People with tall or outward-facing panes want them washed without ladders. This is a window cleaning robot for homes. It holds itself to the glass, drives over it, wets it with fluid it carries and wipes it. It works on upright panes, with or without frames, indoors and out. It must not drive over an open edge, and it must not fall if the mains fails or the glass is greasy. Its user starts it, lifts it on and pulls it off with one hand.

The buyer builds it for a large appliance brand that reopens its contract every year, so bought-in parts should be of types that several suppliers make. The maker is a plastics moulder with a hand assembly line. Its moulds can have two side slides at most.

The power unit exists: 24 V, 4 A, with a socket for a 5.5 x 2.1 mm barrel plug.

| Need | Target or limit |
|---|---|
| Yearly volume | 200,000 |
| Footprint | 300 x 300 mm at most |
| Height on the glass | 90 mm at most |
| Mass, without fluid | 1.9 kg at most |
| Electrical input | 96 W at most |
| Width wiped in one pass | 230 mm or more |
| Strip left dry along a frame | 10 mm at most |
| Travel speed | 130 mm/s or more |
| Cleaning fluid on board | 60 ml |
| Reach from the anchor point | 5 m or more |
| Hold on the glass after mains failure | 30 minutes or more |
| Fall to be caught | 1 m, on 3 m of line |
| Pull on the grip | 100 N |
| Finger room at the middle of the grip | 20 mm or more |
| Room temperature | 0 to 35 °C |

---

**What holds it, and what drags on it**

The robot will weigh 1.6 to 1.7 kg, and its fluid 0.06 kg, so gravity pulls it down the pane with about 17 N. I allow another 13 N for the wet pad's drag, an estimate to be tested. A climb then takes 30 N, all of it through friction on wet glass. The suction must therefore press mainly on whatever drives.

A fall of 1 m stores 1.7 x 9.81 x 1 = 17 J. On 3 m of tether with a stiffness of 10 N/mm, that peaks near 600 N.

**One square chamber, two tracks**

One alternative is a pair of discs that walk by turning about each other. Within 300 mm each is 150 mm across, and a 20 mm sealing ring leaves 95 cm² open. At 2,800 Pa one disc holds with 27 N, so while the other swings it needs a friction of 17/27 = 0.6 for the weight alone. A single square chamber with a central fan is better.

For the drive, two powered wheels and two idle ones would put only half the load on the driven pair. Two toothed belts, 226 mm apart, put all of it on driven rubber. They also steer by running at different speeds.

**Keeping the load on the tracks**

A pad fixed to the chassis would take an unknown share of the suction. So the pad plate floats with 2 mm of travel, and four springs press it on the glass with 4 N in all. A silicone skirt seals it to the chassis. The skirt's line encloses 276 cm², which gives 77 N at 2,800 Pa. Less the pad's springs and the edge sensors', the tracks bear about 70 N. The climb then needs a friction of 30/70, or 0.43. If the tracks slip, the fan speeds up to 4,000 or 5,500 Pa.

**Fan and wet exhaust**

The impeller is 78 mm across. At 15,000 rpm its rim moves at 61 m/s; 1.2 x 61² is 4,500 Pa, of which a wheel of this kind makes about 0.6. At 22,000 rpm there is enough for 5,500 Pa. A bought 65 W brushless motor drives it directly.

The air carries spray. Letting it fill the case would be simplest, but would wet the boards. A gasketed duct takes it over the left gear case to the slots in the cover's left side, and a rib of the cover shuts that space off.

**Track drive**

Each track needs 15 N at the belt's pitch radius of 20.7 mm, or 0.31 N·m. A 385-size motor, a worm on a 26-tooth wheel and two spur stages give 110:1 and 0.48 N·m rated. That takes 9 of the motor's 12 mN·m, at an estimated efficiency of 0.49. At 70 rpm the belt runs at 150 mm/s and the motor at 7,700 rpm, under its 8,000.

A plain spur train might need a brake to stop the robot creeping down after a power cut. The worm's lead angle is 4.9°, so it holds if friction at rest is about 0.09 or more. The motor's own drag helps.

The belt is moulded 1.6 mm short, which tensions it to 15 to 45 N. At worst the pulley loads its shaft with 90 N from the belt and, at 5,500 Pa, 38 N from the glass: 98 N together. The outer 686 bearing then sees about 150 N, and up to 60 N more from the gear at peak torque, against a static rating near 400 N.

**Finding edges and frames**

A sprung plunger stands at each corner. Only while glass holds it in does a notch in its rod let light through to the sensor. A dead lamp, dirt or a loose plug therefore reads as an edge. With 0.2 s to respond, the robot runs on by 30 mm. The plunger stands 44 mm outside the pad's opening and drops about 3 mm late, so about 10 mm of pad still seals.

Each bumper slides 3 mm against two springs and works two light sensors.

**Catching the fall**

A sleeve on the tether's core bears on a forked bulkhead in the cover, 4 mm thick, between two webs. It touches over 53 mm², so 600 N gives 11 MPa there. The webs carry the load through the wells of the handle's screws into the dish; I estimate under 30 MPa in them. Nine case screws and the rims of the four side towers pass it to the chassis. At the far end is a screw-gate carabiner rated at 3 kN. The plug, 5.5 x 2.1 mm to suit the power unit, hangs on a slack tail.

**Materials and moulds**

At 200,000 a year nearly every rigid piece is moulded. Shells, tank and pad plate are ABS. Gear cases and fan are glass-filled PA6, for stiffness. Pulleys and most gears are acetal. The worms are turned brass, and their wheels are hobbed after moulding.

The limit of two slides per mould shapes the pieces. The cover spends both on its rows of slots, and each bumper on its scoop and lip. The bumpers' side notches and the fan's outlet are formed where the mould's halves shut on each other, on edges that lean 3.5°.

**Power, leads and hoses**

Fan, tracks and the 5 V rail take 2.7 + 0.9 + 0.25 = 3.85 A. Near 3.9 A the controller pauses charging, then slows the tracks, never the fan. Four 18650 cells store 37 Wh. The fan takes about 35 W at 2,800 Pa.

The main board lies at the rear. Leads cross the fan in combs on its lid. The four power sockets all differ, so their plugs cannot be swapped. Two small pumps draw from the tank through silicone hose, and each feeds one nozzle with three jets.

**Assembly and service**

Track units, fan, bumpers and cover are built up aside. The fan's wheel is balanced before its scroll is shut. The chassis takes the fan, tracks, bumper sensors, pumps, battery, duct and main board from above, then the bumpers and the tank. The cover is held 100 mm up while its three leads are plugged in, then nine screws close it from below. Pad plate and pad follow. The pad peels off its hook tape for washing, and the case opens again by the same screws once the pad plate and a small cap are off.

**Check against the brief**

- Footprint: met, 271 x 271 mm over the corner sensors (at most 300).
- Height: met, 79.5 mm on the glass (at most 90).
- Mass: met, 1.6 kg by design; a sum of the pieces with the tether's fittings comes nearer 1.7 kg (at most 1.9).
- Input: met, 3.85 A or 92 W (at most 96), with little to spare.
- Width wiped: met, 264 mm (at least 230).
- Dry strip: met along the sides of a frame, 5.5 mm at worst (at most 10); missed in its corners, where the cut-out for the sensor leaves about 28 mm, measured diagonally. The sensor must stand that far out to find an edge in time, so I ask the buyer: may these corners stay unwiped?
- Speed: met, 150 mm/s (at least 130).
- Fluid: met, 60 ml, but only brimful.
- Reach: met, 5.5 m of tether (at least 5).
- Hold after mains failure: about an hour by the sums above; to be tested with an aged pack.
- Fall: to be tested, above all the crimped sleeve.
- Pull on the grip: met by calculation. In a PC-ABS bar 3.7 mm deep, a point load of 100 N at mid-span would give about 45 MPa, near its yield. So the bar is 5.2 mm deep there, with the extra on top and tapering to almost nothing at the caps: 45 x (3.7/5.2)² is 23 MPa. Repeated pulls are still to be tested.
- Finger room: met, 22 mm or more at the middle (at least 20); it falls to about 16 mm under the bar's edges 30 mm away.
- Temperature: to be tested. I expect the supply diode's place on the board at 110 to 114 °C in 45 °C air, and the worm's mesh 35 K warmer on a climb. ABS softens near 95 °C, so the diode must sit clear of the board's bosses, or a cooler MOSFET replace it.
- Open edges: to be tested at full speed.
- One-handed use: not shown. Trials must show that the thumb reaches the start button beyond the grip's end. At 5,500 Pa the suction is 152 N, so the controller must slow the fan before the robot is pulled off.
- Outdoors: not shown; slots and seams need a splash test.
- Several suppliers: met for bearings, cells, sockets and screws; missed for the fan motor with its potted driver, which still needs a second source of the same size and fixing.

The weakest point is grip on greasy glass. There is no emergency stop either: the start button stops the drives, and the slider underneath cuts their power. On the pane the slider is out of reach, so the safety assessment must settle before release whether the button is enough.

At 1.7 kg and with a full tank, the robot weighs 1.76 x 9.81 = 17.3 N. To hang still on greasy glass at 2,800 Pa, the belts need a friction of 17.3/70, or 0.25. Their rubber and tread must be chosen by trial on wet, greased panes; a softer rubber may wear sooner. Until a belt has held there, the need to stay on greasy glass counts as missed.

Neither the chosen belt nor a remedy for the corners is in the model that follows yet. Next come:

1. the belt trials and the safety assessment, which hold up its release;
2. the buyer's answer on the corners, which holds up only the pad plate and bumpers.

design.py (build123d, millimetres) builds the pieces and their assembly, and ends with product, the parts list, where each made piece names the folder of its shop programs. Its other words: bodies: what moves as one, the first standing still; joins: how the copies of a body hold; joints: a tree, each at 0 in the pose drawn; stops: copies that meet at the end of a range; couples: gears, screws, belts and cables; springs: their two ends; cables: drawn only; order: each copy with the way it comes from, and how far; show: about six seconds of the product at work; stands: false if it is held, hung or bolted down; mounted: what a wall, door or bench holds; bends: pressed aside as the other moves; yearly: how many are made in a year; spec: the ratings, loads, sizes and flows of such a product; drives: what moves each axis; tools: tool points with their payload. Part 1 of 4:

FILE: design.py
"""Window-cleaning robot: suction fan, two tracks, floating pad, two bumpers, four edge sensors and a spray at each end."""

import functools
import math

from build123d import *


# The robot's own frame: x across the tracks, y along the travel, z away from the glass, which is z = 0.
WIDTH, LEAN, STAND_Z = 271, 10, 133
FACING = Rot(0, 0, -90)
STAND = FACING * Pos(0, 0, STAND_Z) * Rot(90 - LEAN, 0, 0)
DRAFT = 0.75
WALL = 2
SHUT_OFF = 3.5  # the lean of an edge along which the mould's halves shut on each other
COVE, ROOT = 0.8, 0.6  # radii of the mouldings' inside corners, and at the roots of ribs and bosses
HERE = [(0, 0)]
SIDES = [Rot(0, 0, 0), Rot(0, 0, 180)]  # right and left track, front and rear bumper: the same pieces, turned about


def polar(radius, angle, centre=(0, 0)):
    return centre[0] + radius * math.cos(math.radians(angle)), centre[1] + radius * math.sin(math.radians(angle))


def pair(x, y):
    return [(x, y), (-x, y)]


def four(x, y):
    return [(x, y), (-x, y), (-x, -y), (x, -y)]


def both_ends(spots):
    return spots + [(-x, -y) for x, y in spots]


# Screws for plastics
BOSS_D, PILOT_D, CLEAR_D = 6.2, 2.3, 3.2  # for 2.9 mm screws
SMALL_BOSS_D, SMALL_PILOT_D, SMALL_CLEAR_D = 4.8, 1.75, 2.4  # for 2.2 mm screws

# Chassis
FLOOR_Z, FLOOR_TOP = 9, 11
CHASSIS_X, CHASSIS_Y, CHASSIS_CUT = 126.3, 122.5, 216  # the corners are cut along x + y = 216
SIDE_TOP, SIDE_Y, SIDE_LEAN, RIM_TOP = 57.3, 87, 0.6, 18
INTAKE_D, INTAKE_Z, INTAKE_SLOPE = 80, 4, 55
GRILLE, GRILLE_HOLE = [(8, 12), (12, 18), (16, 24), (20, 30), (24, 36), (28, 40)], 2.4  # radius and holes of each ring
WINDOW_X, WINDOW_Y = 102.5, 53
CAP_AT, CAP_D, CAP_SEAT = (49.7, 35), 10.5, 7.6
CASE_SCREWS = four(117, 63) + four(82, 110) + [CAP_AT]
TOWER_D, TOWER_BORE, TOWER_TOP = 11, 7.4, 51
SIDE_TOWERS, TOWER_RIM = CASE_SCREWS[:4], 53.3  # their rims locate the cover's bosses
SLIDER_AT, SLIDER_RECESS, SLIDER_TRAVEL = (42.5, 61), (29, 13), 2
SWITCH_Z, SWITCH_PITCH, SLIDER_STEM = 17, 36, 5.6
PORT_AT, PORT_PITCH, PORT_D = (9.2, -63.2), 2.6, 1.2
LENS_AT, LENS_D = (-8.3, -63.2), 8
RESET_AT, RESET_D = (24, -75), 3.4
HATCH_AT, HATCH_SIZE, HATCH_HOLE = (0, -74.5), (31, 9), (14, 6)
RAMP_X, RAMP_Y, RAMP_DEPTH = (32, 56.5), (-68.5, -81), 3
LABEL = (-56, -33.5, 44, 78)
# Ribs carry the suction on the floor, up to 150 N, to the track units and the side walls: start, end and top
RIB, FRONT_RIB_Y, REAR_RIB_Y, PUMP_RIB_Y, BOARD_RIB_Y = 1.6, 55.4, -53, 84.5, -96.2
KNEE_X, KNEE_Y = 99, 57  # from here a brace runs to each side tower
CROSS_RIBS = [(FRONT_RIB_Y, -KNEE_X, KNEE_X, 28), (REAR_RIB_Y, -90.5, 72, 31), (REAR_RIB_Y, -KNEE_X, KNEE_X, 18.6), (BOARD_RIB_Y, -113, 113, 22.5), (BOARD_RIB_Y, -118.2, 118.2, RIM_TOP - 1),
              *[(PUMP_RIB_Y, x0, x1, 26) for x0, x1 in ((-125, -99.6), (-31, -14.5), (-9.5, 1.5), (6.5, 125))]]
FLOOR_RIBS = [((x0, y), (x1, y), top) for y, x0, x1, top in CROSS_RIBS] + [((x, REAR_RIB_Y), (x, FRONT_RIB_Y), 22.5) for x in (62.6, -62.6)]
FLOOR_RIBS += [((x, y0), (x, y1), 22.5) for x in (108, -108) for y0, y1 in ((60, PUMP_RIB_Y), (-60, BOARD_RIB_Y))]
FLOOR_RIBS += [((x, y), (x, KNEE_Y - 0.6 if x < 0 < y else math.copysign(KNEE_Y + 3, y)), 18.6) for x, y in four(KNEE_X, 47)]  # one ends at the battery's cradle
FLOOR_RIBS += [*zip(four(KNEE_X + 0.3, KNEE_Y), CASE_SCREWS, [26] * 4), *zip(CASE_SCREWS, four(125, 63), [26] * 4)]

# Bumpers
BUMPER_HALF, BUMPER_SAG, BUMPER_R, BUMPER_DRAFT = 133.6, 1.3, 13, 2
BUMPER_Z, BEVEL_Z, BUMPER_TOP, LIP_Z = 6, 56.3, 59.3, 57.6  # the top runs 1 mm under the cover's edge
BUMPER_GAP, BUMPER_TRAVEL = 8.6, 3
NOTCH_Y, NOTCH_TOP, NOTCH_R = 65, 53.7, 22
SCOOP_Y, NOZZLE_Z, NOZZLE_D, NOZZLE_PITCH, NOZZLE_SEAT = 122, 42, 9, 20, 114
JETS, JET_D, JET_DIP = (-35, 0, 35), 0.5, 20  # three jets, fanned out and aimed at the glass
LUG_X, LUG_Z, LUG_TOP, LUG_ROOT, POST_Y, POST_D = 62, 23, 25, 131.3, 116, 6
BUMPER_SPRING = dict(wire=0.5, outer=6, active_coils=5, free_length=13, fitted_length=10.5)  # a pair gives 3.3 to 7.2 N
TAB_Y, SPRING_Z = 108, 19.5
WEDGE_Y, WEDGE_Z = 111.2, 12  # the tip of the tab's wedge passes the free spring's end, and presses it home as the bumper goes down
CORNER_STOP = (120, 122, 93.5, 100.8)  # a nose on the chassis takes a knock on the bumper's corner
FLAG_AT, SENSOR_Z = (50, 108.5), 16

# Corner edge sensors
CORNER, HOUSING_D, HOUSING_Z, HOUSING_TOP = 126, 19, 1, 14
TIP_D, TIP_Z, PLUNGER_TRAVEL = 12.8, -2.5, 3
GATE_FLAT = 5.9  # from the plunger's axis: the gate's vestige stays 0.7 off the housing's bore
ROD_X, ROD_D, CORNER_BOARD_Z = -2.5, 3, 26.5  # the rod stands inboard of the tip's axis
OPTO, OPTO_GAP, OPTO_BASE, OPTO_BEAM = (6.5, 2.6, 6.4), 4, 1.1, 5.2
# The rod's head shuts the beam while the plunger hangs free; its notch lets light through only while the glass holds it in by 1.7 mm or more
BEAM_AT, BEAM_Z, ROD_HEAD, ROD_NOTCH = (ROD_X, 0.4), CORNER_BOARD_Z - OPTO_BEAM, 0.8, (1.4, 3.6)  # the head ends over the beam, and the notch lies under it
NOTCH_FLOOR = BEAM_AT[1] - 0.8
CORNER_SCREWS = [(123, 108), (108, 123)]
PLUNGER_SPRING = dict(wire=0.3, outer=4.6, active_coils=7, free_length=15.5, fitted_length=11)
SENSOR_OUTLINE = [(3.8, -2.5), (3.8, 2.5), (-1, 6), (-21, 6), (-21, -6), (-1, -6)]
SENSOR_SCREW, SENSOR_PEG, SENSOR_SOCKET, SMALL_BOARD = (-7, 0), (-12.5, 0), (-17.6, 0), 1.2

# Cover, ring and handle
COVER_HALF, COVER_SAG, COVER_R, COVER_Z, COVER_WALL = 128.7, 1.7, 8.5, 60.3, 2.3
EDGE_Z, CROWN, RIM_R, RIM_Z = 61.6, 9.5, 103, 73.3
BOWL_R, BOWL_CREST = 76.5, (80, RIM_Z + 0.1)
BOWL_Z, BOWL_TURN = 50, 48
VENTS, VENT_PITCH, VENT_WIDTH, VENT_Z = 25, 4.3, 2.6, 61.4
RING_IN, RING_OUT, RING_END, RING_SLOPE, RING_WALL = 78, 101, 18.6, 0.17, 1.6
STAKES, STAKE_Z, STAKE_D = [(96, 73), (90, 25), (90, -20), (90, -65)], 66.5, 2.4  # radius and angle
FILL_R, FILL_FROM, FILL_TO, FILL_WIDTH, FILL_Z = 89.3, 43.6, 64.7, 19, 66.5
NECK_ANGLE, NECK_BORE, NECK_D = 48.3, 10, 13.6
NECK_AT, ANCHOR_AT = polar(FILL_R, NECK_ANGLE), polar(FILL_R, FILL_TO)
SPEAKER_ANGLE, SPEAKER_D, SPEAKER_Z = 119, 20, 65.5
SPEAKER_AT = polar(FILL_R, SPEAKER_ANGLE)
HANDLE_HALF, LAND_Z, PIER_X, PIER_Y, CAP_TOP = 16.6, 70.6, 14.8, 49, 75.8
UPPER_CAP, LOWER_CAP, SEAM_R, FOOT_Y, CAP_BOW = (53.6, 107.5), -73.6, 100.4, -116, 2
ARCH_TOP, ARCH_Y, ARCH_R, UNDER_R, STRAP_HALF, STRAP_DEPTH, LEATHER, STITCH_X = 79.5, -10, 420, 565.8, 16.4, 5.7, 0.5, 13.4  # the bar's top arches more than its underside
WRAP_Y, SEAM_ARC = (-76, 56), ARCH_R - 0.3
CUP_Z, CUP_FLOOR, WELL_FOOT, FOOT_DROP, SPRUE_AT = 61.5, 63.3, 57, 3, (0, -91)
CORE_SCREWS, UPPER_SCREWS, LOWER_SCREWS, FOOT_SCREWS = four(8.5, 55), pair(8.5, 96), pair(8.5, -88), pair(11.5, -106)
CORE_PILOT_Z = LAND_Z + 1  # the floor of the screws' holes in the handle's core
FOOT_GATE = polar(2.3, 90, FOOT_SCREWS[0])  # on the tip of a boss of the cable foot
BUTTON_AT, BUTTON_D = (0, 76.3), 18.2
TACT_HEIGHT, TACT_STROKE, TACT_PRELOAD, KEY_D, KEY_GRIP = 5, 1.3, 0.3, 3, 0.8  # the preload takes up the tolerances
KEY_SOCKET = 2.95  # a light fit: the buttons' flanges keep them in
TACT_FITTED, BUTTON_TRAVEL = TACT_HEIGHT - TACT_PRELOAD, TACT_STROKE - TACT_PRELOAD
BUTTON_BOARD, BUTTON_BOARD_Z, BUTTON_SCREWS, BUTTON_SOCKET = (29, 22), 61, pair(11, 0), (0, -7.6)
GROMMET_AT, GROMMET_Z, GROMMET_HOLE, GROMMET_LEAN, TETHER_D = (0, -108.5), 68, (12, 8.6), 35, 5.5
CLAMP_Y, CLAMP_Z, CLAMP_SEAT, CLAMP_WIDTH, CLAMP_SCREWS = -76, 57, 51.5, 8, pair(8.5, 0)
STOP_Y, STOP, BULKHEAD, WEB = -72, (11, 8), 4, 2.6  # the sleeve on the tether's core bears on a bulkhead between two webs
FALL = 600  # N: 1.66 kg drops 1 m on 3 m of tether, 10 N/mm
EYE_SLEEVE, EYE_R, EYE_WIRE, CARABINER, CARABINER_WIRE = (12, 26), 6.5, 3, (50, 25), 5  # the tether's far end

# Oval side covers
OVAL_LENGTH, OVAL_WIDTH, OVAL_Z, OVAL_RIM, OVAL_FACE = 121, 44, 30.5, 4.4, 5.4
OVAL_POST, OVAL_POST_D, OVAL_POST_END = (0, -8.5), 8, -22.5  # it stands between the pulleys
HOOK_X, HOOK_WIDTH, HOOK_NECK, HOOK_BARB = 38, 8, 1, 0.5  # two snap hooks; their tips stand over the pulleys' recesses

# Tracks. Their pieces are drawn on the plane YZ: x along the travel, y away from the glass, z outward.
TRACK_X, AXLE_Y, AXLE_Z, SHAFT_D = 113.2, 30, 22, 6
BELT_PITCH, BELT_TEETH, PULLEY_TEETH = 5, 50, 26  # T5 profile
BELT_WIDTH, TREADS, PULLEY_R, PULLEY_HALF, FLANGE_R = 15.6, 46, 20.25, 9.3, 21.3
CORD_WIDTH, CORD_THICKNESS = 13, 0.5
BELT_STRETCH = 1.6  # it is moulded and drawn so much short; less the pulleys' play, that tensions it to 30 N, and to 15 to 45 N over the tolerances
BELT_Y = AXLE_Y - BELT_STRETCH / 4
FLAT, GEAR_FLAT, HUB_HALF, SHAFT_END, IDLER_ROOT, COLLAR = 2.1, (8, 20), 8.5, 124, 95.7, 1
CLIP_Z, SHAFT_GROOVE, AXLE_GROOVE, GROOVE = 122, 4, 5, 0.75  # for the clips DIN 6799 4 and 5
COLLAR_Z = TRACK_X - HUB_HALF - 0.1 - COLLAR
CASE_FACE, CASE_WALL, CASE_RIM, CASE_TOP, CASE_END = 102.5, 100.5, 70.5, 53, 4.4
COARSE, FINE = 0.8, 0.6  # modules
OUTPUT_TEETH, PINION_TEETH, WHEEL_TEETH, FIRST_TEETH, WORM_WHEEL_TEETH, SHIFT = 28, 14, 36, 17, 26, 0.2  # 110 to 1 in all
WORM_D, WORM_LENGTH, WORM_LEAD, WORM_Z = 7, 11, math.pi * FINE, 76
WORM_BORE, WORM_DRILL, WORM_DRILL_TIP = 8.5, 2.15, 9.75
WORM_COLLAR, JOURNAL_D = (4.2, 6), 3.005  # the collar's diameter, and its end from the worm's middle
WORM_SEAT, WORM_BEARING_WIDTH = 7.04, 3  # for the 683 bearing, 3 x 7 x 3, which takes the worm's thrust both ways
WORM_HELIX, WORM_BACKLASH = math.degrees(math.atan(FINE / WORM_D)), 0.04
SECOND_ANGLE, FIRST_ANGLE = 60, -36
DRIVE_AT, IDLER_AT = (-AXLE_Y, AXLE_Z), (AXLE_Y, AXLE_Z)
SECOND_AT = polar(COARSE * (OUTPUT_TEETH + PINION_TEETH) / 2, SECOND_ANGLE, DRIVE_AT)
FIRST_AT = polar(FINE * (WHEEL_TEETH + FIRST_TEETH) / 2, FIRST_ANGLE, SECOND_AT)
OUTPUT_GATE = polar(9.4, SECOND_ANGLE + 180 / OUTPUT_TEETH)  # on the rim under a tooth, outside the boss of the case's bearing
WORM_Y, WORM_REACH = FIRST_AT[1] + (FINE * WORM_WHEEL_TEETH + WORM_D) / 2, CASE_END - FIRST_AT[0]
TRACK_SEAT, BEARING_WIDTH, END_PLAY = 13.06, 5, 0.25  # for the 686 bearing, 6 x 13 x 5
FIRST_Z, SECOND_Z, OUTPUT_Z, OUTER_BEARING_Z = 74, 81.2, CASE_RIM + BEARING_WIDTH + END_PLAY, 96.5
WORM_FACE, WHEEL_FACE, PINION_FACE, FIRST_LENGTH, SEAL_FACE = 4, 6.5, 8, 14, 104.3
FIRST_PIN_Z, SECOND_PIN_Z, PIN_LENGTH = 70.5, 77, 22
PIN_D, MOTOR_D, MOTOR_LENGTH, MOTOR_SHAFT, MOTOR_PITCH = 2.5, 27.7, 38, 2.3, 16  # 385 motor
MOTOR_SCREWS = [polar(MOTOR_PITCH / 2, angle) for angle in (16, 196)]  # turned so that a 5 mm driver passes the plate's bosses
PLATE_SCREWS = [(0.8, 14.6), (-37, 41.2), (-12, 49.4)]
PLATE_DOWELS, DOWEL_D = [(-41.5, 31.5), (-10, 14)], 2.5  # two pins on the case's rim bring the plate's bearings in line with the case's
SHELF_Z, SHELF, TRACK_SCREWS = 19, 3, [(96, 47), (96, -50), (78, -50)]
FRONT_SHELF, RUN_OUT = 42.5, 2  # the front foot begins here; the idler's rib runs out into it, and leaves the screw's head a flat seat

# Fan
SCROLL_Z, SCROLL_SEAM, SCROLL_TOP, SCROLL_R, SCROLL_STEP, OUTLET_X = 13, 25, 38, 43, 2.5, -42.8
EAR_R, EAR_ANGLES, INLET_D, MOUNT, MOUNT_SQUEEZE = 59, (50, 200, 320), 44, 2, 0.3
FAN_SCREWS, EAR_TOP = [polar(EAR_R, a) for a in EAR_ANGLES], SCROLL_SEAM + WALL + MOUNT - MOUNT_SQUEEZE
IMPELLER_D, DISC_Z, BLADES, SHROUD_IN, SHROUD_OUT = 78, 27, 13, (24, 18), (39, 21.5)
BELL_D, BELL_Z, TUBE_D, TUBE_Z, TUBE_TOP, TUBE_FLANGE, DRIVER_Z = 28, 19.5, 9, 23, 44, (12, 1.5), 33.3
FAN_SEAT, FAN_SEAT_DEPTH = 6.99, 3  # for the 683 bearing, 3 x 7 x 3
HUB_Z, BLADE_GROOVE, BALANCE_R, FAN_WASHER = BELL_Z - 1.8, 0.5, 37, 0.5
DRIVER_SOCKET, LANE_Z, COMB_TOP = (0, -15), 43.4, 46
LEFT_LANES, RIGHT_LANES = [-15.2 - 3.8 * k for k in range(5)], [14.5 + 5.8 * k for k in range(4)]  # where leads and hose lie in the combs on the scroll

# Exhaust: a riser leads the wet air over the left gear case into a tray, which the cover's rib shuts off from the boards; it leaves by the left slots
RISER, DUCT_WALL, DUCT_SEAL, DUCT_SQUEEZE = (-65.6, -44.5, 27, 54.2), 1.5, (4, 3), 1.1
PLENUM = [(-122.9, 55.7), (-122.9, -55.7), (-106, -55.7), (-66, 14), (-46.5, 25), (-43.5, 28), (-43.5, 55.7)]
TRAY_TOP, OUTLET_AT, OUTLET, OUTLET_GASKET = TOWER_RIM + DUCT_WALL, (40.5, 25.5), (22, 21), (27.4, 26, 3)

# Pad
PAD_X, PAD_Y, PAD, PAD_OPENING, PAD_NOTCH, PAD_CORNER = 132, 131, 3, (60, 82), (102, 55), 14.5
PLATE_Z, PLATE_TOP, PLATE_TRAVEL = 2, 4, 2
TAPE, TAPE_X, TAPE_Y = (170, 25, 0.4), 77, 99.5  # hook and loop strips
PAD_POSTS, PAD_CUP_TOP, PAD_POST_Z, PAD_WELL_TOP = four(108, 84), 11, 9.2, 21
PAD_SLOT = (7.5, 6.5)  # the posts run in slots that point to the middle, so that plate and chassis may differ by 1.4 mm over the diagonal
PAD_SPRING = dict(wire=0.6, outer=9, active_coils=7, free_length=12.5, fitted_length=10)  # four give 4 N on the glass
# The skirt keeps to the inner half of the pad's strips, so that the air presses them on the glass.
# The tracks bear the rest of the suction; if they slip, the fan goes up from 2,800 Pa to 4,000 or 5,500 Pa
SKIRT, SKIRT_R, SKIRT_FOOT, SKIRT_Z = [(62.6, 40), (82, 59), (82, 96)], 7, 2, 6.6  # a quarter of its line, waisted between the gear cases

# Spray, battery and main board
TANK, TANK_Z, TANK_TOP, TANK_WALL = (44, 110, 56, 102), 32.5, 59, 1.6  # 60 ml
TANK_SCREWS, TANK_OUTLETS = [(39, 88), (115.5, 74), (97, 107)], [(77, 78), (77, 91)]
PICKUP, PICKUP_TOP, BARB, SINKER = (22, 9, 3.2), 41.3, 6, (8, 10)
PUMPS, PUMP_X, PUMP_Z, PUMP_D, PUMP_LENGTH, SLEEVE_D = (70, 99), -26, 25, 20, 44, 22
PUMP_SCREWS = [(-12, sum(PUMPS) / 2), (4, sum(PUMPS) / 2)]
BATTERY_AT, BATTERY, BATTERY_Z, BATTERY_RIB_Z = (-65, 75), (67, 37, 37), 13, 52.2  # four 18650 cells
BOARD_AT, BOARD_SIZE, BOARD_Z, BOARD = (0, -75.5), (176, 37), 19, 1.6
BOARD_SCREWS = four(83.5, 14) + pair(24, -14)  # from the board's middle
MAIN_SOCKETS = {  # reference: kind, poles and place from the board's middle
    "J1": ("NV", 2, (40.2, -13.6)), "J2": ("VH", 3, (43.2, 13.4)), "J3": ("VH", 2, (55.7, 13.4)), "J4": ("VH", 4, (27, 13.4)),
    "J5": ("PH", 6, (68, 7)), "J6": ("PH", 6, (-68, 7)), "J7": ("PH", 2, (-37, 14.5)), "J8": ("PH", 2, (-29, 14.5)),
    "J9": ("ZH", 2, (-46, 14.5)), "J10": ("PH", 4, (-19, 14.5)), "J11": ("PH", 3, (82, 4)), "J12": ("PH", 3, (-82, 4)),
    "J13": ("ZH", 3, (-82, -5)), "J14": ("ZH", 3, (82, -5)), "J15": ("PH", 3, (72, -14.5)), "J16": ("PH", 3, (-72, -14.5)),
    "J17": ("ZH", 3, (-60, -14.5)), "J18": ("ZH", 3, (60, -14.5))}
SOCKETS = {"NV": (5, 5, 8.5, 17), "VH": (3.96, 3.9, 8.5, 16), "PH": (2, 3.9, 4.5, 8), "ZH": (1.5, 3, 3.5, 5.6)}  # JST: pitch, ends, depth, mated height


# Sketches and features
def rect(x0, x1, y0, y1, r=0):
    with BuildSketch() as sketch:
        with Locations(((x0 + x1) / 2, (y0 + y1) / 2)):
            Rectangle(abs(x1 - x0), abs(y1 - y0))
        if r:
            fillet(sketch.vertices(), r)
    return sketch.sketch


def plate(length, width, r=0):
    return rect(-length / 2, length / 2, -width / 2, width / 2, r)


def disc(d):
    with BuildSketch() as sketch:
        Circle(d / 2)
    return sketch.sketch


def oval(length, width):
    with BuildSketch() as sketch:
        SlotOverall(length, width)
    return sketch.sketch


def outline(points, r=0):
    """A closed figure. A point of four numbers is an arc: through the first two, to the last two."""
    with BuildSketch() as sketch:
        with BuildLine():
            for start, end in zip(points, points[1:] + points[:1]):
                if len(end) == 4:
                    ThreePointArc(start[-2:], end[:2], end[2:])
                else:
                    Line(start[-2:], end)
        make_face()
        if r:
            fillet(sketch.vertices(), r)
    return sketch.sketch


def block(sketch, z0, z1, angle=DRAFT):
    """The sketch extruded from z0 to z1; it narrows toward z1 by the draft angle."""
    up = (0, 0, math.copysign(1, z1 - z0))
    with BuildPart() as part:
        extrude(Pos(0, 0, z0) * sketch, abs(z1 - z0), dir=up)
        if angle:
            draft([f for f in part.faces() if abs(f.normal_at().Z) < 0.5], Plane((0, 0, z0), z_dir=up), angle)
    return part.part


def turned(points):
    """A figure of (radius, z) revolved about Z."""
    with BuildPart() as part:
        revolve(Plane.XZ * outline(points), Axis.Z)
    return part.part


def placed(shape, at):
    return [(Pos(spot) if isinstance(spot, tuple) else spot) * shape for spot in at]


def rise(sketch, z0, z1, angle=DRAFT, at=HERE):
    add(placed(block(sketch, z0, z1, angle), at))


def sink(sketch, z0, z1, angle=DRAFT, at=HERE):
    add(placed(block(sketch, z0, z1, angle), at), mode=Mode.SUBTRACT)


def bore(d, z0, z1, at=HERE, lead=0.4):
    """A straight hole from z0 to z1, with a lead-in at z0."""
    way = math.copysign(1, z1 - z0)
    add(placed(turned([(0, z0), (d / 2 + lead, z0), (d / 2, z0 + way * lead), (d / 2, z1), (0, z1)]), at), mode=Mode.SUBTRACT)


def pilot_side(d, mouth, floor):
    """The drafted side of a tapping screw's hole; it has its size 3 mm in."""
    way, slope = math.copysign(1, floor - mouth), math.tan(math.radians(0.6))
    return [(d / 2 + 0.3, mouth), (d / 2 + 2.5 * slope, mouth + way * 0.5), (d / 2 - (abs(floor - mouth) - 3) * slope, floor)]


def pilot_holes(mouth, floor, at, d=PILOT_D):
    add(placed(turned([(0, mouth), *pilot_side(d, mouth, floor), (0, floor)]), at), mode=Mode.SUBTRACT)


def screw_boss(root, tip, floor=None, d=BOSS_D, pilot=PILOT_D):
    """A drafted boss, cored from its tip to the floor."""
    way, floor = math.copysign(1, tip - root), root if floor is None else floor
    foot, under = d / 2 + abs(tip - root) * math.tan(math.radians(DRAFT)), root - way * 0.5
    return turned([(0, under), (foot, under), (d / 2, tip), *pilot_side(pilot, tip, floor), (0, floor)])


def small_boss(root, tip, floor=None):
    return screw_boss(root, tip, floor, SMALL_BOSS_D, SMALL_PILOT_D)


def inside_corners(part, z=None):
    """The sharp inside edges that lie level at z; without z, those that stand upright."""
    sides = {}
    for face in part.faces():
        for edge in face.edges():
            low, high = sorted(((edge @ 0).Z, (edge @ 1).Z))
            if high - low > 2.5 if z is None else z - 0.01 < low <= high < z + 0.01:
                sides.setdefault(edge, []).append((face.normal_at(edge @ 0.5), edge % 0.5))
    return [edge for edge, ((one, along), *others) in sides.items() if others and one.cross(others[0][0]).dot(along) < -0.3]


def shifted(spots, by):
    return [(x + by[0], y + by[1]) for x, y in spots]


def hollow_square(half, sag, r, z0, z1, angle):
    """A square block whose sides are hollow by sag; it narrows from z0 to z1 by the draft angle."""
    with BuildPart() as part:
        sections = []
        for z in (z0, z1):
            inset = (z - z0) * math.tan(math.radians(angle))
            far, mid = half - inset, half - inset - sag
            sections.append(Pos(0, 0, z) * outline([(0, mid, -far, far), (-mid, 0, -far, -far), (0, -mid, far, -far), (mid, 0, far, far)], r - inset))
        loft(sections, ruled=True)
    return part.part


def octagon(inset=0.0):
    """The chassis in plan."""
    x, y, cut = CHASSIS_X - inset, CHASSIS_Y - inset, CHASSIS_CUT - inset * math.sqrt(2)
    quarter = [(x, cut - x), (cut - y, y)]
    front = quarter + [(-a, b) for a, b in quarter[::-1]]
    return outline(both_ends(front), 5 - inset)


def bent_slot(radius, start, end, width):
    """A slot along an arc about the middle."""
    half, mid = width / 2, (start + end) / 2
    return outline([(*polar(half, start - 90, polar(radius, start)), *polar(radius + half, start)), (*polar(radius + half, mid), *polar(radius + half, end)),
                    (*polar(half, end + 90, polar(radius, end)), *polar(radius - half, end)), (*polar(radius - half, mid), *polar(radius - half, start))])


def gear(module, teeth, phase, shift=0.0, backlash=0.06):
    """Involute teeth of 20 degrees; one points along the phase angle."""
    pressure, pitch = math.radians(20), module * teeth / 2
    base, tip, root = pitch * math.cos(pressure), pitch + module * (1 + shift), pitch - module * (1.25 - shift)
    involute = lambda a: math.tan(a) - a
    thick = (math.pi * module / 2 + 2 * shift * module * math.tan(pressure) - backlash) / (2 * pitch)
    half = lambda r: math.degrees(thick + involute(pressure) - involute(math.acos(min(1, base / r))))
    low = base if base > root + 0.1 else root
    mid, points = (low + tip) / 2, []
    for k in range(teeth):
        at = lambda r, side: polar(r, phase + 360 * k / teeth + side * half(r))
        points += [at(root, -1), *([at(low, -1)] if low > root else []), (*at(mid, -1), *at(tip, -1)), at(tip, 1), (*at(mid, 1), *at(low, 1)), *([at(root, 1)] if low > root else [])]
    return outline(points)


# Where the units lie in the robot's frame
TRACK = Plane.YZ.location
MOTOR = TRACK * Plane((CASE_END, WORM_Y, WORM_Z), x_dir=(0, -1, 0), z_dir=(-1, 0, 0)).location
OVAL = Pos(CHASSIS_X, 0, FLOOR_Z) * Rot(0, SIDE_LEAN, 0) * Pos(0, 0, OVAL_Z - FLOOR_Z) * TRACK
INWARD = Plane.XZ.location  # x stays, y is the robot's z, z points inward from the front bumper
FLIP = Rot(180, 0, 0)
CORNERS = [Pos(x, y) * Rot(0, 0, 45 + 90 * k) for k, (x, y) in enumerate(four(CORNER, CORNER))]
CORNER_HOLES = [tuple((CORNERS[0].inverse() * Pos(spot)).position)[:2] for spot in CORNER_SCREWS]
PICKUP_AT = TANK_OUTLETS[0][0], (TANK_OUTLETS[0][1] + TANK_OUTLETS[1][1]) / 2
ALONG = Rot(0, 0, 90)
GROMMET = Pos(GROMMET_AT) * ALONG
GROMMET_AXIS = Pos(*GROMMET_AT, GROMMET_Z) * Rot(GROMMET_LEAN, 0, 0)
TAPES = [side * place for side in SIDES for place in (Pos(0, TAPE_Y), Pos(TAPE_X, 0) * Rot(0, 0, 90))]
BUMPER_SENSORS = [Pos(x, y) * Rot(0, 0, 0 if x > 0 else 180) for x, y in four(*FLAG_AT)]


def shelf_z(x, top=False):
    """The gear case's shelves are drafted: their height at a screw."""
    taper = (CASE_WALL - x) * math.tan(math.radians(0.6))
    return SHELF_Z + SHELF - taper if top else SHELF_Z + taper


# Cover, ring and handle
def crown_z(x, y):
    """The cover's top: crowned along the travel, and swept up to the round rim."""
    base = EDGE_Z + CROWN * math.cos(math.pi / 2 * min(abs(y) / COVER_HALF, 1) ** 1.15) ** 2
    d = math.hypot(x, y) - RIM_R
    sweep = math.exp(-d / 14 - (d / 28) ** 2) if d > 0 else 1 + math.tanh(-d / 8) * 8 / 14
    return base + (RIM_Z - 0.3 - base) * sweep


@functools.cache
def crown_face():
    steps = [-133 + 7 * k for k in range(39)]
    return Face.make_surface_from_array_of_points([[Vector(x, y, crown_z(x, y)) for x in steps] for y in steps], tol=0.03)


def under_crown(depth=0.0):
    return Solid.extrude(Pos(0, 0, -depth) * crown_face(), (0, 0, -40))


def bowl_z(r):
    """The dish: hollow in the middle, and rounded off toward the ring by a tangent arc."""
    crest, top = BOWL_CREST
    both = (crest**2 + (top - BOWL_Z) ** 2) / (2 * (top - BOWL_Z))
    hollow, rounded = both * BOWL_TURN / crest, both * (1 - BOWL_TURN / crest)
    return BOWL_Z + hollow - math.sqrt(hollow**2 - r**2) if r <= BOWL_TURN else top - rounded + math.sqrt(rounded**2 - (crest - r) ** 2)


def over_bowl(depth=0.0, top=RIM_Z + 1, edge=BOWL_R + 1):
    at = lambda r: (r, bowl_z(r) - depth)
    return turned([at(0), (*at(BOWL_TURN / 2), *at(BOWL_TURN)), (*at((BOWL_TURN + edge) / 2), *at(edge)), (edge + 0.2, top), (0, top)])


def ring_z(r):
    return RIM_Z - 0.1 - (RING_OUT - r) * RING_SLOPE


def ring_plan(inner=0.0, outer=0.0, end=0.0, r=1.0):
    """The right half of the ring in plan, grown at its edges."""
    small, large, x = RING_IN - inner, RING_OUT + outer, RING_END - end
    near, far = math.sqrt(small**2 - x**2), math.sqrt(large**2 - x**2)
    return outline([(x, -far), (large, 0, x, far), (x, near), (small, 0, x, -near)], r)


def ring_band(depth, top, angle=1, **grown):
    """What lies over the ring's sloping floor, lowered by depth, up to top."""
    cone = turned([(60, ring_z(60) - depth), (120, ring_z(120) - depth), (120, 90), (60, 90)])
    with BuildPart() as part:
        rise(ring_plan(**grown), top, ring_z(RING_IN) - depth - 1, angle)
        add(cone, mode=Mode.INTERSECT)
    return part.part


def over_land(depth=0.0):
    """What lies over the seat of the handle: level, then down the cover's sweep."""
    z = lambda r: round(crown_z(0, r), 1) - 1.2 - depth
    return turned([(0, LAND_Z - depth), (105, LAND_Z - depth), (112, z(112), 121, z(121)), (121, 90), (0, 90)])


def under_caps(depth=0.0):
    """What lies under the top of the handle's caps."""
    z = lambda r: round(crown_z(0, r), 1) + 0.4 - depth
    return turned([(0, 50), (121, 50), (121, z(121)), (111, z(111), RIM_R - 0.4, CAP_TOP - 1.2 - depth), (92, CAP_TOP - 0.3 - depth, 80, CAP_TOP - depth), (0, CAP_TOP - depth)])


def handle_plan(grow=0.0):
    """The handle with its caps and foot."""
    x, front, rear = HANDLE_HALF + grow, UPPER_CAP[1] + grow, FOOT_Y - grow
    with BuildSketch() as sketch:
        add(outline([(x, rear), (x, front - 1), (0, front, -x, front - 1), (-x, rear)]))
        ends = sketch.vertices().group_by(Axis.Y)
        fillet(ends[0], 5.5 + grow)
        fillet(sketch.vertices().group_by(Axis.Y)[-1], 3 + grow)
    return sketch.sketch


def vent_slots():
    """Exhaust slots of the right side, taller in the middle."""
    spots = [(k - (VENTS - 1) / 2) * VENT_PITCH for k in range(VENTS)]
    return [TRACK * block(rect(y - VENT_WIDTH / 2, y + VENT_WIDTH / 2, VENT_Z, round(min(crown_z(COVER_HALF, y) - 2.6, 68.2), 1) + 0.1), COVER_HALF + 1, COVER_HALF - 6, 0.6) for y in spots]


def stake_spots():
    return [spot for radius, angle in STAKES for spot in pair(*polar(radius, angle))]


def cup_spots():
    """The wells of the handle's screws, and how much each is lowered."""
    return [(x, y, 0) for x, y in CORE_SCREWS + UPPER_SCREWS + LOWER_SCREWS] + [(x, y, -FOOT_DROP) for x, y in FOOT_SCREWS]


def plenum_plan(grow):
    with BuildSketch() as sketch:
        add(outline(PLENUM))
        offset(amount=grow, kind=Kind.INTERSECTION)
    return sketch.sketch


def plenum_rib():
    """It hangs from the cover onto the duct's seal, and ends in the skirt beside the slots."""
    with BuildSketch() as sketch:
        add(plenum_plan(0.7) - plenum_plan(-0.7))
        add(rect(-140, PLENUM[0][0] + 1, -PLENUM[0][1] - 1, PLENUM[0][1] + 1), mode=Mode.SUBTRACT)
        add([rect(WALL - CHASSIS_X - 0.2, PLENUM[0][0] + 2, y - 0.7, y + 0.7) for _, y in PLENUM[:2]])
    return block(sketch.sketch, RIM_Z - 1.8, TRAY_TOP + DUCT_SEAL[1] - DUCT_SQUEEZE, 0.6) & under_crown(1.2)


def tether_anchor():
    """A forked bulkhead for the tether's sleeve. Two webs lead a fall through the wells of the handle's screws into the dish."""
    roof, x, low = LAND_Z - 1, CLAMP_SCREWS[0][0], CLAMP_SEAT + 0.3
    side = outline([(-101.5, roof + 1), (-101.5, CUP_Z + 0.3), (-84.5, CUP_Z + 0.3), (CLAMP_Y - 2, low), (STOP_Y + 2, low), (-58, WELL_FOOT + 1.2), (-50, WELL_FOOT + 1.2), (-50, roof + 1)])
    with BuildPart() as part:
        rise(rect(-WEB / 2 - 0.1, WEB / 2 + 0.1, -101, -59), roof, CLAMP_SEAT, 0.6, CLAMP_SCREWS)
        add(TRACK * block(side, -20, 20, 0), mode=Mode.INTERSECT)
        rise(rect(-x, x, STOP_Y - BULKHEAD, STOP_Y + 0.13), roof, low, 0.6)
        add([rib - over_bowl(1) for rib in placed(block(rect(-WEB / 2, WEB / 2, -PIER_Y - 2, -30), roof, WELL_FOOT + 0.5, 0.6), CLAMP_SCREWS)])
        rise(plate(2 * RING_END - 1, RIB), roof, CUP_Z + 1, 0.6, [(0, LOWER_SCREWS[0][1])])
        rise(plate(RING_END - 0.5 - x, RIB), roof, CUP_Z + 1, 0.6, pair((RING_END - 0.5 + x) / 2, CLAMP_Y))
        add(INWARD * block(Pos(0, CLAMP_Z - 10) * Rot(0, 0, 90) * oval(20 + TETHER_D + 0.1, TETHER_D + 0.1), -STOP_Y - 1, 1 + BULKHEAD - STOP_Y, 0), mode=Mode.SUBTRACT)
    return part.part


def cover_dish():
    """The middle of the cover: dish, ring channel and the piers of the handle."""
    roof = RIM_Z - 3.7
    with BuildPart() as part:
        add(turned([(0, roof), (RIM_R + 0.2, roof), (RIM_R + 0.3, RIM_Z - 1.3), (RIM_R, RIM_Z), (0, RIM_Z)]))
        add(over_bowl(COVER_WALL, RIM_Z - 1.5, BOWL_R))
        add(placed(ring_band(RING_WALL + WALL, RIM_Z - 1.7, inner=1.6, outer=1.6, end=1.6, r=2), SIDES))
        rise(rect(-RING_END - 0.5, RING_END + 0.5, 58, RIM_R - 3, 1), roof + 0.5, LAND_Z - WALL, 1, SIDES)
        add(plenum_rib())
        add(over_bowl(), mode=Mode.SUBTRACT)
        add(placed(block(rect(-PIER_X, PIER_X, PIER_Y, 74, 2), LAND_Z, BOWL_Z, -1) & over_bowl(1), SIDES))
        sink(rect(WALL - PIER_X, PIER_X - WALL, PIER_Y + 2, 80, 1), BOWL_Z, LAND_Z - WALL, 1, SIDES)
        # wells, seats and bosses
        rise(disc(9.8), LAND_Z - 1, CUP_Z, at=UPPER_SCREWS + LOWER_SCREWS)
        fillet(part.edges(Select.NEW), ROOT)
        rise(disc(11.4), LAND_Z - 1, WELL_FOOT, at=CORE_SCREWS)
        fillet(part.edges(Select.NEW), ROOT)
        sink(disc(6.6), WELL_FOOT, CUP_Z, at=CORE_SCREWS)
        rise(disc(7), roof + 0.7, STAKE_Z, at=stake_spots())
        rise(bent_slot(FILL_R, FILL_FROM, FILL_TO, FILL_WIDTH + 3.4), roof + 0.7, FILL_Z - 1.8, 2)
        rise(disc(SPEAKER_D + 3.2), roof + 0.7, SPEAKER_Z - 3.5, at=[SPEAKER_AT])
        add(placed(ring_band(RING_WALL, RIM_Z + 0.5, inner=0.2, outer=0.2, end=0.2), SIDES), mode=Mode.SUBTRACT)
        add(Pos(CAP_AT) * screw_boss(RIM_Z, TOWER_TOP, bowl_z(math.hypot(*CAP_AT)) - 2.8) - over_bowl(1))
        add(placed(small_boss(LAND_Z - WALL, BUTTON_BOARD_Z + SMALL_BOARD), shifted(BUTTON_SCREWS, BUTTON_AT)))
        add(tether_anchor())
        rise(disc(BOSS_D + 0.6), LAND_Z - 1, CLAMP_SEAT, at=shifted(CLAMP_SCREWS, (0, CLAMP_Y)))
        pilot_holes(CLAMP_SEAT, LAND_Z - WALL, shifted(CLAMP_SCREWS, (0, CLAMP_Y)))
        rise(disc(NECK_D + 4.2), FILL_Z - 1, TANK_TOP + 2.1, at=[NECK_AT])  # collar on the neck's seal
        rise(plate(1.6, 12), ring_z(RING_IN) - 0.85, BATTERY_RIB_Z, 0.6, [(BATTERY_AT[0] + 7, BATTERY_AT[1] - 8)])
        sink(disc(STAKE_D + 0.4), RIM_Z, STAKE_Z - 1, 0, stake_spots())
        sink(bent_slot(FILL_R, FILL_FROM, FILL_TO, FILL_WIDTH), RIM_Z, FILL_Z, 2)
        sink(disc(NECK_D + 0.8), TANK_TOP + 2, FILL_Z + 0.5, 0.6, [NECK_AT])
        sink(disc(3.6), FILL_Z, FILL_Z - 3, 0, [ANCHOR_AT])
        sink(disc(SPEAKER_D + 0.3), SPEAKER_Z - 4, SPEAKER_Z, at=[SPEAKER_AT])
        sink(disc(SPEAKER_D - 3), SPEAKER_Z, RIM_Z, at=[SPEAKER_AT])
        sink(disc(15), LAND_Z + 1, LAND_Z - 3, 0, [BUTTON_AT])
    return part.part


def make_cover():
    with BuildPart() as part:
        add(hollow_square(COVER_HALF, COVER_SAG, COVER_R, COVER_Z, RIM_Z + 10, 5))
        rise(octagon(0.1), COVER_Z + 0.5, SIDE_TOP)  # skirt
        add([side * slot for slot in vent_slots() for side in SIDES], mode=Mode.SUBTRACT)
        add(under_crown(), mode=Mode.INTERSECT)
        add(block(octagon(WALL + 0.1), SIDE_TOP - 1, RIM_Z + 10, 2) & under_crown(COVER_WALL), mode=Mode.SUBTRACT)
        sink(disc(2 * RIM_R - 0.3), RIM_Z + 10, COVER_Z, 0)
        # under the handle's ends, and bosses
        ends = block(rect(-RING_END, RING_END, FOOT_Y - 2, UPPER_CAP[1] + 2, 3), 55, LAND_Z + 0.3, -1) - block(disc(2 * RIM_R - 8), 50, 80, 0)
        cups = [cup & under_caps(2.4) for cup in placed(block(disc(9.8), LAND_Z - 0.8, CUP_Z - FOOT_DROP), FOOT_SCREWS)]
        bosses = [Pos(spot) * screw_boss(crown_z(*spot) - 1.6, TOWER_TOP, crown_z(*spot) - 2.8) for spot in CASE_SCREWS[:-1]]
        rib = BATTERY_AT[0] - 22, BATTERY_AT[1] + 4
        add([cover_dish(), ends & over_land(WALL) & under_caps(1.9), *cups, *bosses, Pos(rib) * block(plate(1.6, 12), crown_z(*rib) - 1.3, BATTERY_RIB_Z, 0.6)])
        add(block(handle_plan(0.2), 60, 80, -0.6) & over_land(), mode=Mode.SUBTRACT)
        rise(disc(3.6), LAND_Z - 0.5, RIM_Z, 2, [SPRUE_AT])  # stub of the sprue
        holes = placed(block(disc(BOSS_D + 0.9), RIM_Z + FOOT_DROP, CUP_FLOOR), cup_spots()) + placed(block(disc(CLEAR_D), CUP_Z, CUP_FLOOR, 0), cup_spots())
        holes += placed(block(disc(1.8), CUP_FLOOR - FOOT_DROP + 0.1, CUP_FLOOR - FOOT_DROP - 0.5), [FOOT_GATE])  # a pocket for the vestige of the foot's gate
        add(holes + placed(block(oval(*GROMMET_HOLE), RIM_Z + 2, COVER_Z, 0), [GROMMET]), mode=Mode.SUBTRACT)
    return part.part


def ring_half(side, staked):
    """A silver tray, sunk toward its inner edge; side is 1 on the right and -1 on the left."""
    head = 4.4
    with BuildPart() as part:
        add(ring_band(RING_WALL, RIM_Z - 0.1))
        add(ring_band(0, RIM_Z, 14, inner=-1, outer=3, end=-1, r=2.5), mode=Mode.SUBTRACT)
        for radius, angle in STAKES:  # heat stakes
            rise(disc(STAKE_D), ring_z(radius) - 1, STAKE_Z - (0 if staked else 0.9 * (head / (STAKE_D - 0.15)) ** 2), 0.6, [polar(radius, angle)])
        if staked:
            rise(disc(head), STAKE_Z, STAKE_Z - 0.9, 0, [polar(*stake) for stake in STAKES])
        if side > 0:
            sink(bent_slot(FILL_R, FILL_FROM, FILL_TO, FILL_WIDTH), RIM_Z + 1, FILL_Z, 2)
        else:
            mirror(about=Plane.YZ, mode=Mode.REPLACE)
            grille = Pos(SPEAKER_AT) * Rot(0, 0, SPEAKER_ANGLE - 90)
            sink(disc(1.8), RIM_Z + 1, FILL_Z, 0, [grille * Pos((k - (n - 1) / 2) * 3.3, row * 2.5) for row, n in ((-1, 3), (0, 4), (1, 3)) for k in range(n)])
    return part.part


def make_right_ring(staked=True):
    return ring_half(1, staked)


def make_left_ring(staked=True):
    return ring_half(-1, staked)


def strap(inset, y0, y1, low=STRAP_DEPTH):
    """The handle's arched bar, crowned across and deepest at mid-span, from y0 to y1; inset is taken off its top and sides."""
    x, z, edge = STRAP_HALF - inset, ARCH_R - inset, 2.2 - 1.3 * inset
    with BuildSketch() as section:
        with BuildLine():
            for side in (1, -1):
                Line((side * x, ARCH_R - low - 1), (side * (x - 0.05), z - 0.8 - edge))
                Bezier((side * (x - 0.05), z - 0.8 - edge), (side * (x - 0.1), z - 0.8), (side * (x - edge), z - 0.6))
            Spline((x - edge, z - 0.6), (0, z), (edge - x, z - 0.6))
            Line((x, ARCH_R - low - 1), (-x, ARCH_R - low - 1))
        make_face()
    with BuildPart() as part:
        revolve(Rot(-12, 0, 0) * (Plane.XZ * section.sketch), Axis.X, 24)
        sink(disc(2 * (UNDER_R + STRAP_DEPTH - low)), -30, 30, 0, [Pos(0, 0, ARCH_R - STRAP_DEPTH - UNDER_R) * TRACK])  # the flatter underside
        sink(rect(-30, 30, y1 - ARCH_Y, 200), 0, ARCH_R + 1, 0)
        sink(rect(-30, 30, -200, y0 - ARCH_Y), 0, ARCH_R + 1, 0)
    return Pos(0, ARCH_Y, ARCH_TOP - ARCH_R) * part.part

def make_handle_core():
    ends = (WRAP_Y[0] - 4, WRAP_Y[1] + 4)
    with BuildPart() as part:
        add(strap(LEATHER, *ends))
        sink(rect(HANDLE_HALF - 2, 20, WRAP_Y[1], 70), 80, 60, 0, [(0, 0), (-HANDLE_HALF - 18, 0)])  # tongues under the caps
        sink(rect(HANDLE_HALF - 2, 20, -90, WRAP_Y[0]), 80, 60, 0, [(0, 0), (-HANDLE_HALF - 18, 0)])
        foot = block(rect(1.1 - HANDLE_HALF, HANDLE_HALF - 1.1, WRAP_Y[0] + 1, -PIER_Y - 1, 1), RIM_Z + 2, LAND_Z)
        add((foot - block(rect(2.7 - HANDLE_HALF, HANDLE_HALF - 2.7, -90, -PIER_Y - 2.6), LAND_Z - 1, 80)) & strap(1.2, *ends, low=12))
        sink(plate(50, 200), LAND_Z, 50, 0)
        add(placed(screw_boss(LAND_Z + 2, CUP_FLOOR, CORE_PILOT_Z), CORE_SCREWS))
        pilot_holes(CUP_FLOOR, CORE_PILOT_Z, CORE_SCREWS)  # the front pair goes on into the bar
    return part.part


def make_handle_wrap():
    with BuildPart() as part:
        add(strap(0, *WRAP_Y, low=STRAP_DEPTH - 0.5))
        add(strap(LEATHER, WRAP_Y[0] - 1, WRAP_Y[1] + 1, low=STRAP_DEPTH), mode=Mode.SUBTRACT)
    return part.part


def cap_shell(plan, room):
    """A piece of the handle's trim: its plan between the seat and the top, cored out from below."""
    with BuildPart() as part:
        rise(plan, 62, 80, 0.6)
        add(under_caps(), mode=Mode.INTERSECT)
        add(over_land(), mode=Mode.INTERSECT)
        if room:
            hollow = block(room, 62, 80) & under_caps(1.3)
            add(hollow.fillet(ROOT, [edge for face in hollow.faces() if abs(face.normal_at().Z) < 0.5 for edge in face.edges() if min((edge @ 0).Z, (edge @ 1).Z) > LAND_Z]), mode=Mode.SUBTRACT)
    return part.part


def cap_plan(y, way):
    """The handle's plan beyond the bowed edge at y."""
    with BuildSketch() as sketch:
        add(handle_plan())
        add(outline([(-HANDLE_HALF - 1, y - way * 0.25), (0, y + way * CAP_BOW, HANDLE_HALF + 1, y - way * 0.25), (20, way * 130), (-20, way * 130)]), mode=Mode.INTERSECT)
    return sketch.sketch


def wrap_room():
    """The room in the caps for the wrap's ends."""
    return block(rect(-20, 20, WRAP_Y[0] - 0.35, WRAP_Y[1] + 0.35), LAND_Z, CAP_TOP - 1.3, SHUT_OFF)


def make_upper_cap():
    with BuildPart() as part:
        add(cap_shell(cap_plan(UPPER_CAP[0], 1), rect(1.4 - HANDLE_HALF, HANDLE_HALF - 1.4, 40, SEAM_R, 2)))
        add(wrap_room(), mode=Mode.SUBTRACT)
        add(placed(screw_boss(CAP_TOP - 1.5, CUP_FLOOR, CAP_TOP - 2.2), UPPER_SCREWS))
        rise(plate(5.4, 2.2), CAP_TOP - 1, CAP_TOP - 3.4, 0, shifted(pair(BUTTON_D / 2 + 3.6, 0), BUTTON_AT))  # keys for the button
        sink(disc(BUTTON_D + 0.5), CAP_TOP + 1, LAND_Z, 0, [BUTTON_AT])
    return part.part


def make_lower_cap():
    with BuildPart() as part:
        add(cap_shell(cap_plan(LOWER_CAP, -1) & disc(2 * SEAM_R), rect(1.4 - HANDLE_HALF, HANDLE_HALF - 1.4, 3 - SEAM_R, -40, 2)))
        add(wrap_room(), mode=Mode.SUBTRACT)
        add(placed(screw_boss(CAP_TOP - 1.4, CUP_FLOOR, CAP_TOP - 2), LOWER_SCREWS))
    return part.part


def make_cable_foot():
    with BuildPart() as part:
        add(cap_shell(cap_plan(LOWER_CAP, -1) - disc(2 * SEAM_R - 0.2), None))
        add([boss & under_caps(0.8) for boss in placed(screw_boss(LAND_Z, CUP_FLOOR - FOOT_DROP, CUP_Z + 7), FOOT_SCREWS)])
        pilot_holes(CUP_FLOOR - FOOT_DROP, CUP_Z + 7, FOOT_SCREWS)
        sink(oval(*GROMMET_HOLE), 80, 60, 0, [GROMMET])
    return part.part


def make_grommet():
    """A collar on the foot and a flange under the cover; the tether leans toward the rear edge."""
    length, width = GROMMET_HOLE
    with BuildPart() as part:
        rise(oval(length + 2, width + 2), 58, 76, 0, [GROMMET])
        add(block(plate(40, 300), 50, 80, 0) & under_caps() & over_land(WALL), mode=Mode.SUBTRACT)
        rise(oval(length, width), 58, 76, 0, [GROMMET])
        add(under_caps(-0.9), mode=Mode.INTERSECT)
        sink(plate(40, 40), -4.4, -20, 0, [GROMMET_AXIS])
        sink(disc(TETHER_D), -12, 12, 0, [GROMMET_AXIS])
    return part.part


def make_button():
    key = BUTTON_BOARD_Z + SMALL_BOARD + TACT_FITTED
    with BuildPart() as part:
        rise(disc(BUTTON_D), CAP_TOP - 1.5, CAP_TOP, 0)
        chamfer(part.edges().sort_by(Axis.Z)[-1], 0.3)
        rise(disc(BUTTON_D + 3), CAP_TOP - 1.3, CAP_TOP - 2.5, 0)  # flange
        rise(disc(BUTTON_D - 1), CAP_TOP - 2, LAND_Z + BUTTON_TRAVEL + 0.4)  # it lands on the cover if the switch is forced
        sink(disc(BUTTON_D - 3.6), LAND_Z, CAP_TOP - 1.5)
        rise(disc(5.8), CAP_TOP - 1, key - KEY_GRIP, 0.6)  # hollow stem, with a socket on the switch's key
        sink(disc(KEY_SOCKET), key - KEY_GRIP, key, 0)
        sink(disc(2.2), key, CAP_TOP - 1.5, 0.6)
        sink(rect(-0.9, 0.9, 3, BUTTON_D / 2), CAP_TOP, CAP_TOP - 0.4, 0)  # light slit
        sink(plate(2.4, 3), CAP_TOP - 1.3, CAP_TOP - 2.6, 0, pair(BUTTON_D / 2 + 1.4, 0))  # notches for the cap's keys
    return part.part


def make_fill_plug():
    with BuildPart() as part:
        rise(bent_slot(FILL_R, NECK_ANGLE, FILL_TO, FILL_WIDTH - 2.4), FILL_Z, FILL_Z + 2.6, 5)
        add(Pos(NECK_AT) * turned([(0, FILL_Z - 5.5), (NECK_BORE / 2 - 0.6, FILL_Z - 5.5), (NECK_BORE / 2 + 0.45, FILL_Z - 4), (NECK_BORE / 2 + 0.45, FILL_Z + 1), (7.8, FILL_Z + 1),
                                   (7.8, FILL_Z + 3.6), (7.4, FILL_Z + 4.5, 6.5, FILL_Z + 4.8), (5, FILL_Z + 4.8), (4.2, FILL_Z + 3.4), (0, FILL_Z + 3.4)]))
        add(Pos(ANCHOR_AT) * turned([(0, FILL_Z - 4.6), (1.2, FILL_Z - 4.6), (2.5, FILL_Z - 2.4), (2.5, FILL_Z - 1.8), (2, FILL_Z - 1.8), (2, FILL_Z + 1), (4, FILL_Z + 1), (3.6, FILL_Z + 3.2), (0, FILL_Z + 3.2)]))
        rise(bent_slot(FILL_R, FILL_FROM + 1.5, NECK_ANGLE, 9), FILL_Z + 1.4, FILL_Z + 2.5, 0)  # tab to lift it by
        sink(disc(6), FILL_Z - 6, FILL_Z + 1.6, 2, [NECK_AT])
        sink(disc(1.3), FILL_Z + 5, FILL_Z, 0, [NECK_AT])  # vent
        sink(disc(4), FILL_Z + 3.3, FILL_Z + 2, 15, [ANCHOR_AT])
    return part.part


# Bumpers and corners
def bumper_block(z0, z1, inset=0.0, angle=BUMPER_DRAFT):
    """The bumpers' outside between two heights, less the inset."""
    inset += (z0 - BUMPER_Z) * math.tan(math.radians(BUMPER_DRAFT))
    return hollow_square(BUMPER_HALF - inset, BUMPER_SAG, BUMPER_R - inset, z0, z1, angle)


def scoop(grow=0.0):
    """The fan-shaped recess round the nozzle: a roof, a floor that slopes toward the glass, and two flared sides."""
    walls = [((0, SCOOP_Y, 48), (0, 0.17, -1)), ((0, SCOOP_Y, 35), (0, 2.2, 1)), ((15, SCOOP_Y, NOZZLE_Z), (-1, 1.5, -0.3)), ((-15, SCOOP_Y, NOZZLE_Z), (1, 1.5, -0.3))]
    with BuildPart() as part:
        rise(rect(-70, 70, SCOOP_Y - grow, BUMPER_HALF + 2), -10, 70, 0)
        for point, inward in walls:
            split(bisect_by=Plane(point, z_dir=inward).offset(-grow))
        fillet([e for e in part.edges() if e.center().Y < BUMPER_HALF + 1.9], 2.5 + grow)
    return part.part


def corner_tubes():
    return [spot for x, y in CORNER_SCREWS for spot in pair(x, y)]


def side_notch():
    """The bumper's sides are cut back round the oval covers."""
    centre = NOTCH_Y - NOTCH_R, NOTCH_TOP - NOTCH_R
    y, z = polar(NOTCH_R, SHUT_OFF, centre)  # the edge leans for the mould's shut-off
    return outline([(-10, 0), (y + z * math.tan(math.radians(SHUT_OFF)), 0), (y, z), (*polar(NOTCH_R, 45, centre), centre[0], NOTCH_TOP), (-10, NOTCH_TOP)])


def corner_notches():
    """The rooms for the corner sensors."""
    return placed(block(disc(HOUSING_D + 0.5), HOUSING_TOP + 0.2, BUMPER_Z, -SHUT_OFF), pair(CORNER, CORNER))


def guide_lugs():
    side = outline([(TAB_Y - 8.5, LUG_Z), (LUG_ROOT, LUG_Z), (LUG_ROOT, LUG_TOP + 0.15), (TAB_Y - 8.5, LUG_TOP - 0.2)])
    return placed(TRACK * block(side, -8, 8, 0), pair(LUG_X, 0))


def make_bumper():
    with BuildPart() as part:
        add(bumper_block(BUMPER_Z, BEVEL_Z))
        add(bumper_block(BEVEL_Z, BUMPER_TOP, angle=26))
        add(bumper_block(BUMPER_Z - 1, LIP_Z, WALL), mode=Mode.SUBTRACT)
        rise(rect(CHASSIS_X + 1, CHASSIS_X + 3.4, 0, NOTCH_Y), LIP_Z + 0.6, NOTCH_TOP - 1, at=[(0, 0), (-2 * CHASSIS_X - 4.4, 0)])  # the side arms are solid, and lean on the chassis in a knock
        sink(plate(2 * CHASSIS_X + 0.9, 2 * CORNER, 7), LIP_Z, BUMPER_TOP, 0)
        sink(rect(-140, 140, -140, BUMPER_GAP / 2), 0, BUMPER_TOP + 1, 0)
        sink(side_notch(), -140, 140, 0, [TRACK])
        within = bumper_block(BUMPER_Z + 0.5, LIP_Z + 1.2, WALL - 0.6)
        add(scoop(WALL) & within)
        fillet(part.edges(Select.NEW).sort_by(Axis.Z)[-1], ROOT)
        add(scoop(), mode=Mode.SUBTRACT)
        # inside: the nozzle's bosses, guide lugs with spring tab and flag, and tubes for the corner screws
        inside = guide_lugs() + placed(small_boss(WALL - SCOOP_Y, -NOZZLE_SEAT), [INWARD * Pos(spot) for spot in pair(NOZZLE_PITCH / 2, NOZZLE_Z)])
        for side in (1, -1):
            x, flag = side * LUG_X, side * FLAG_AT[0]
            wedge = outline([(TAB_Y - 1, LUG_Z + 1), (TAB_Y - 1, SPRING_Z - 1.2), (WEDGE_Y + 0.6, WEDGE_Z - 0.9), (POST_Y, WEDGE_Z - 0.9), (POST_Y, LUG_Z + 1)])
            inside += [block(rect(x - 2.5, x + 2.5, TAB_Y, TAB_Y + 2), LUG_Z + 0.5, SPRING_Z - 1.9),
                       block(rect(x - 0.9, x + 0.9, TAB_Y + 0.1, WEDGE_Y + 1.3), LUG_Z + 0.5, WEDGE_Z) & TRACK * block(wedge, -80, 80, 0),
                       block(rect(flag, x, FLAG_AT[1] + 4.8, FLAG_AT[1] + 8), LUG_Z, LUG_TOP - 0.3, 0),
                       block(rect(flag - 0.75, flag + 0.75, FLAG_AT[1] + 1.5, FLAG_AT[1] + 8), LUG_TOP - 0.3, SENSOR_Z + 4.2)]
            for web in (x - 6.2, x + 6.2):
                inside.append(INWARD * block(rect(web - 0.8, web + 0.8, LUG_Z + 1, 40), -LUG_ROOT, -POST_Y + 4, 0.6) & TRACK * block(outline([(POST_Y - 4, LUG_Z), (140, LUG_Z), (140, 45)]), -80, 80, 0))
            (ax, ay), (bx, by) = CORNER_SCREWS
            inside += [block(rect(side * ax, side * 133, ay - 1, ay + 1), LIP_Z + 1, HOUSING_TOP, 0.6), block(rect(side * bx - 1, side * bx + 1, by, 133), LIP_Z + 1, HOUSING_TOP, 0.6)]
        inside += placed(block(disc(BOSS_D + 1), LIP_Z + 1, HOUSING_TOP, 0.6), corner_tubes())
        add([shape & within for shape in inside])
        on_wall = lambda spot: max(abs(spot.X), spot.Y) > CORNER + 2
        fillet([edge for edge in part.edges(Select.NEW) if edge.length > 10 and (on_wall(edge.center()) or abs(edge.center().Z - LUG_TOP) < 0.2)], ROOT)  # the roots of lugs and webs
        sink(disc(NOZZLE_D + 0.3), -SCOOP_Y - 1, 3 - SCOOP_Y, 0, [INWARD * Pos(0, NOZZLE_Z)])
        sink(oval(POST_D + BUMPER_TRAVEL + 0.1, POST_D + 0.5), LUG_Z - 0.5, LUG_TOP + 0.5, 0, [Pos(spot) * Rot(0, 0, 90) for spot in pair(LUG_X, POST_Y + BUMPER_TRAVEL / 2)])
        sink(disc(4.6), BUMPER_TOP, HOUSING_TOP + 10, 0.6, corner_tubes())
        pilot_holes(HOUSING_TOP, HOUSING_TOP + 11, corner_tubes())
        add(corner_notches(), mode=Mode.SUBTRACT)
    return part.part


def jet_places():
    """From the nozzle's chamber outward."""
    return [Pos(0, 0, NOZZLE_SEAT - SCOOP_Y - 1.5) * Rot(0, 180 + fan, 0) * Rot(JET_DIP, 0, 0) for fan in JETS]


def make_nozzle(drilled=True):
    """Its flange lies on z = 0, the barb points to +z."""
    tip = NOZZLE_SEAT - SCOOP_Y - 4.5
    with BuildPart() as part:
        add(turned([(0, tip), (2.9, tip + 0.9, NOZZLE_D / 2 - 0.1, tip + 3.6), (NOZZLE_D / 2, 0), (0, 0)]))
        rise(oval(NOZZLE_PITCH + 7, NOZZLE_D + 2), 0, 1.8, 0)  # flange and barb
        sink(disc(SMALL_CLEAR_D), 0, 2, 0, pair(NOZZLE_PITCH / 2, 0))
        rise(disc(3.7), 1.8, 8, 0.6)
        add(block(disc(6.6), 1.8, tip + 8, 0.6) - block(disc(3.7), 1.8, tip + 8, -0.6), mode=Mode.SUBTRACT)
        sink(disc(1.8), 8, tip + 2.2, 0.6)
        if drilled:
            sink(disc(JET_D), 0, 6, 0, jet_places())
    return part.part
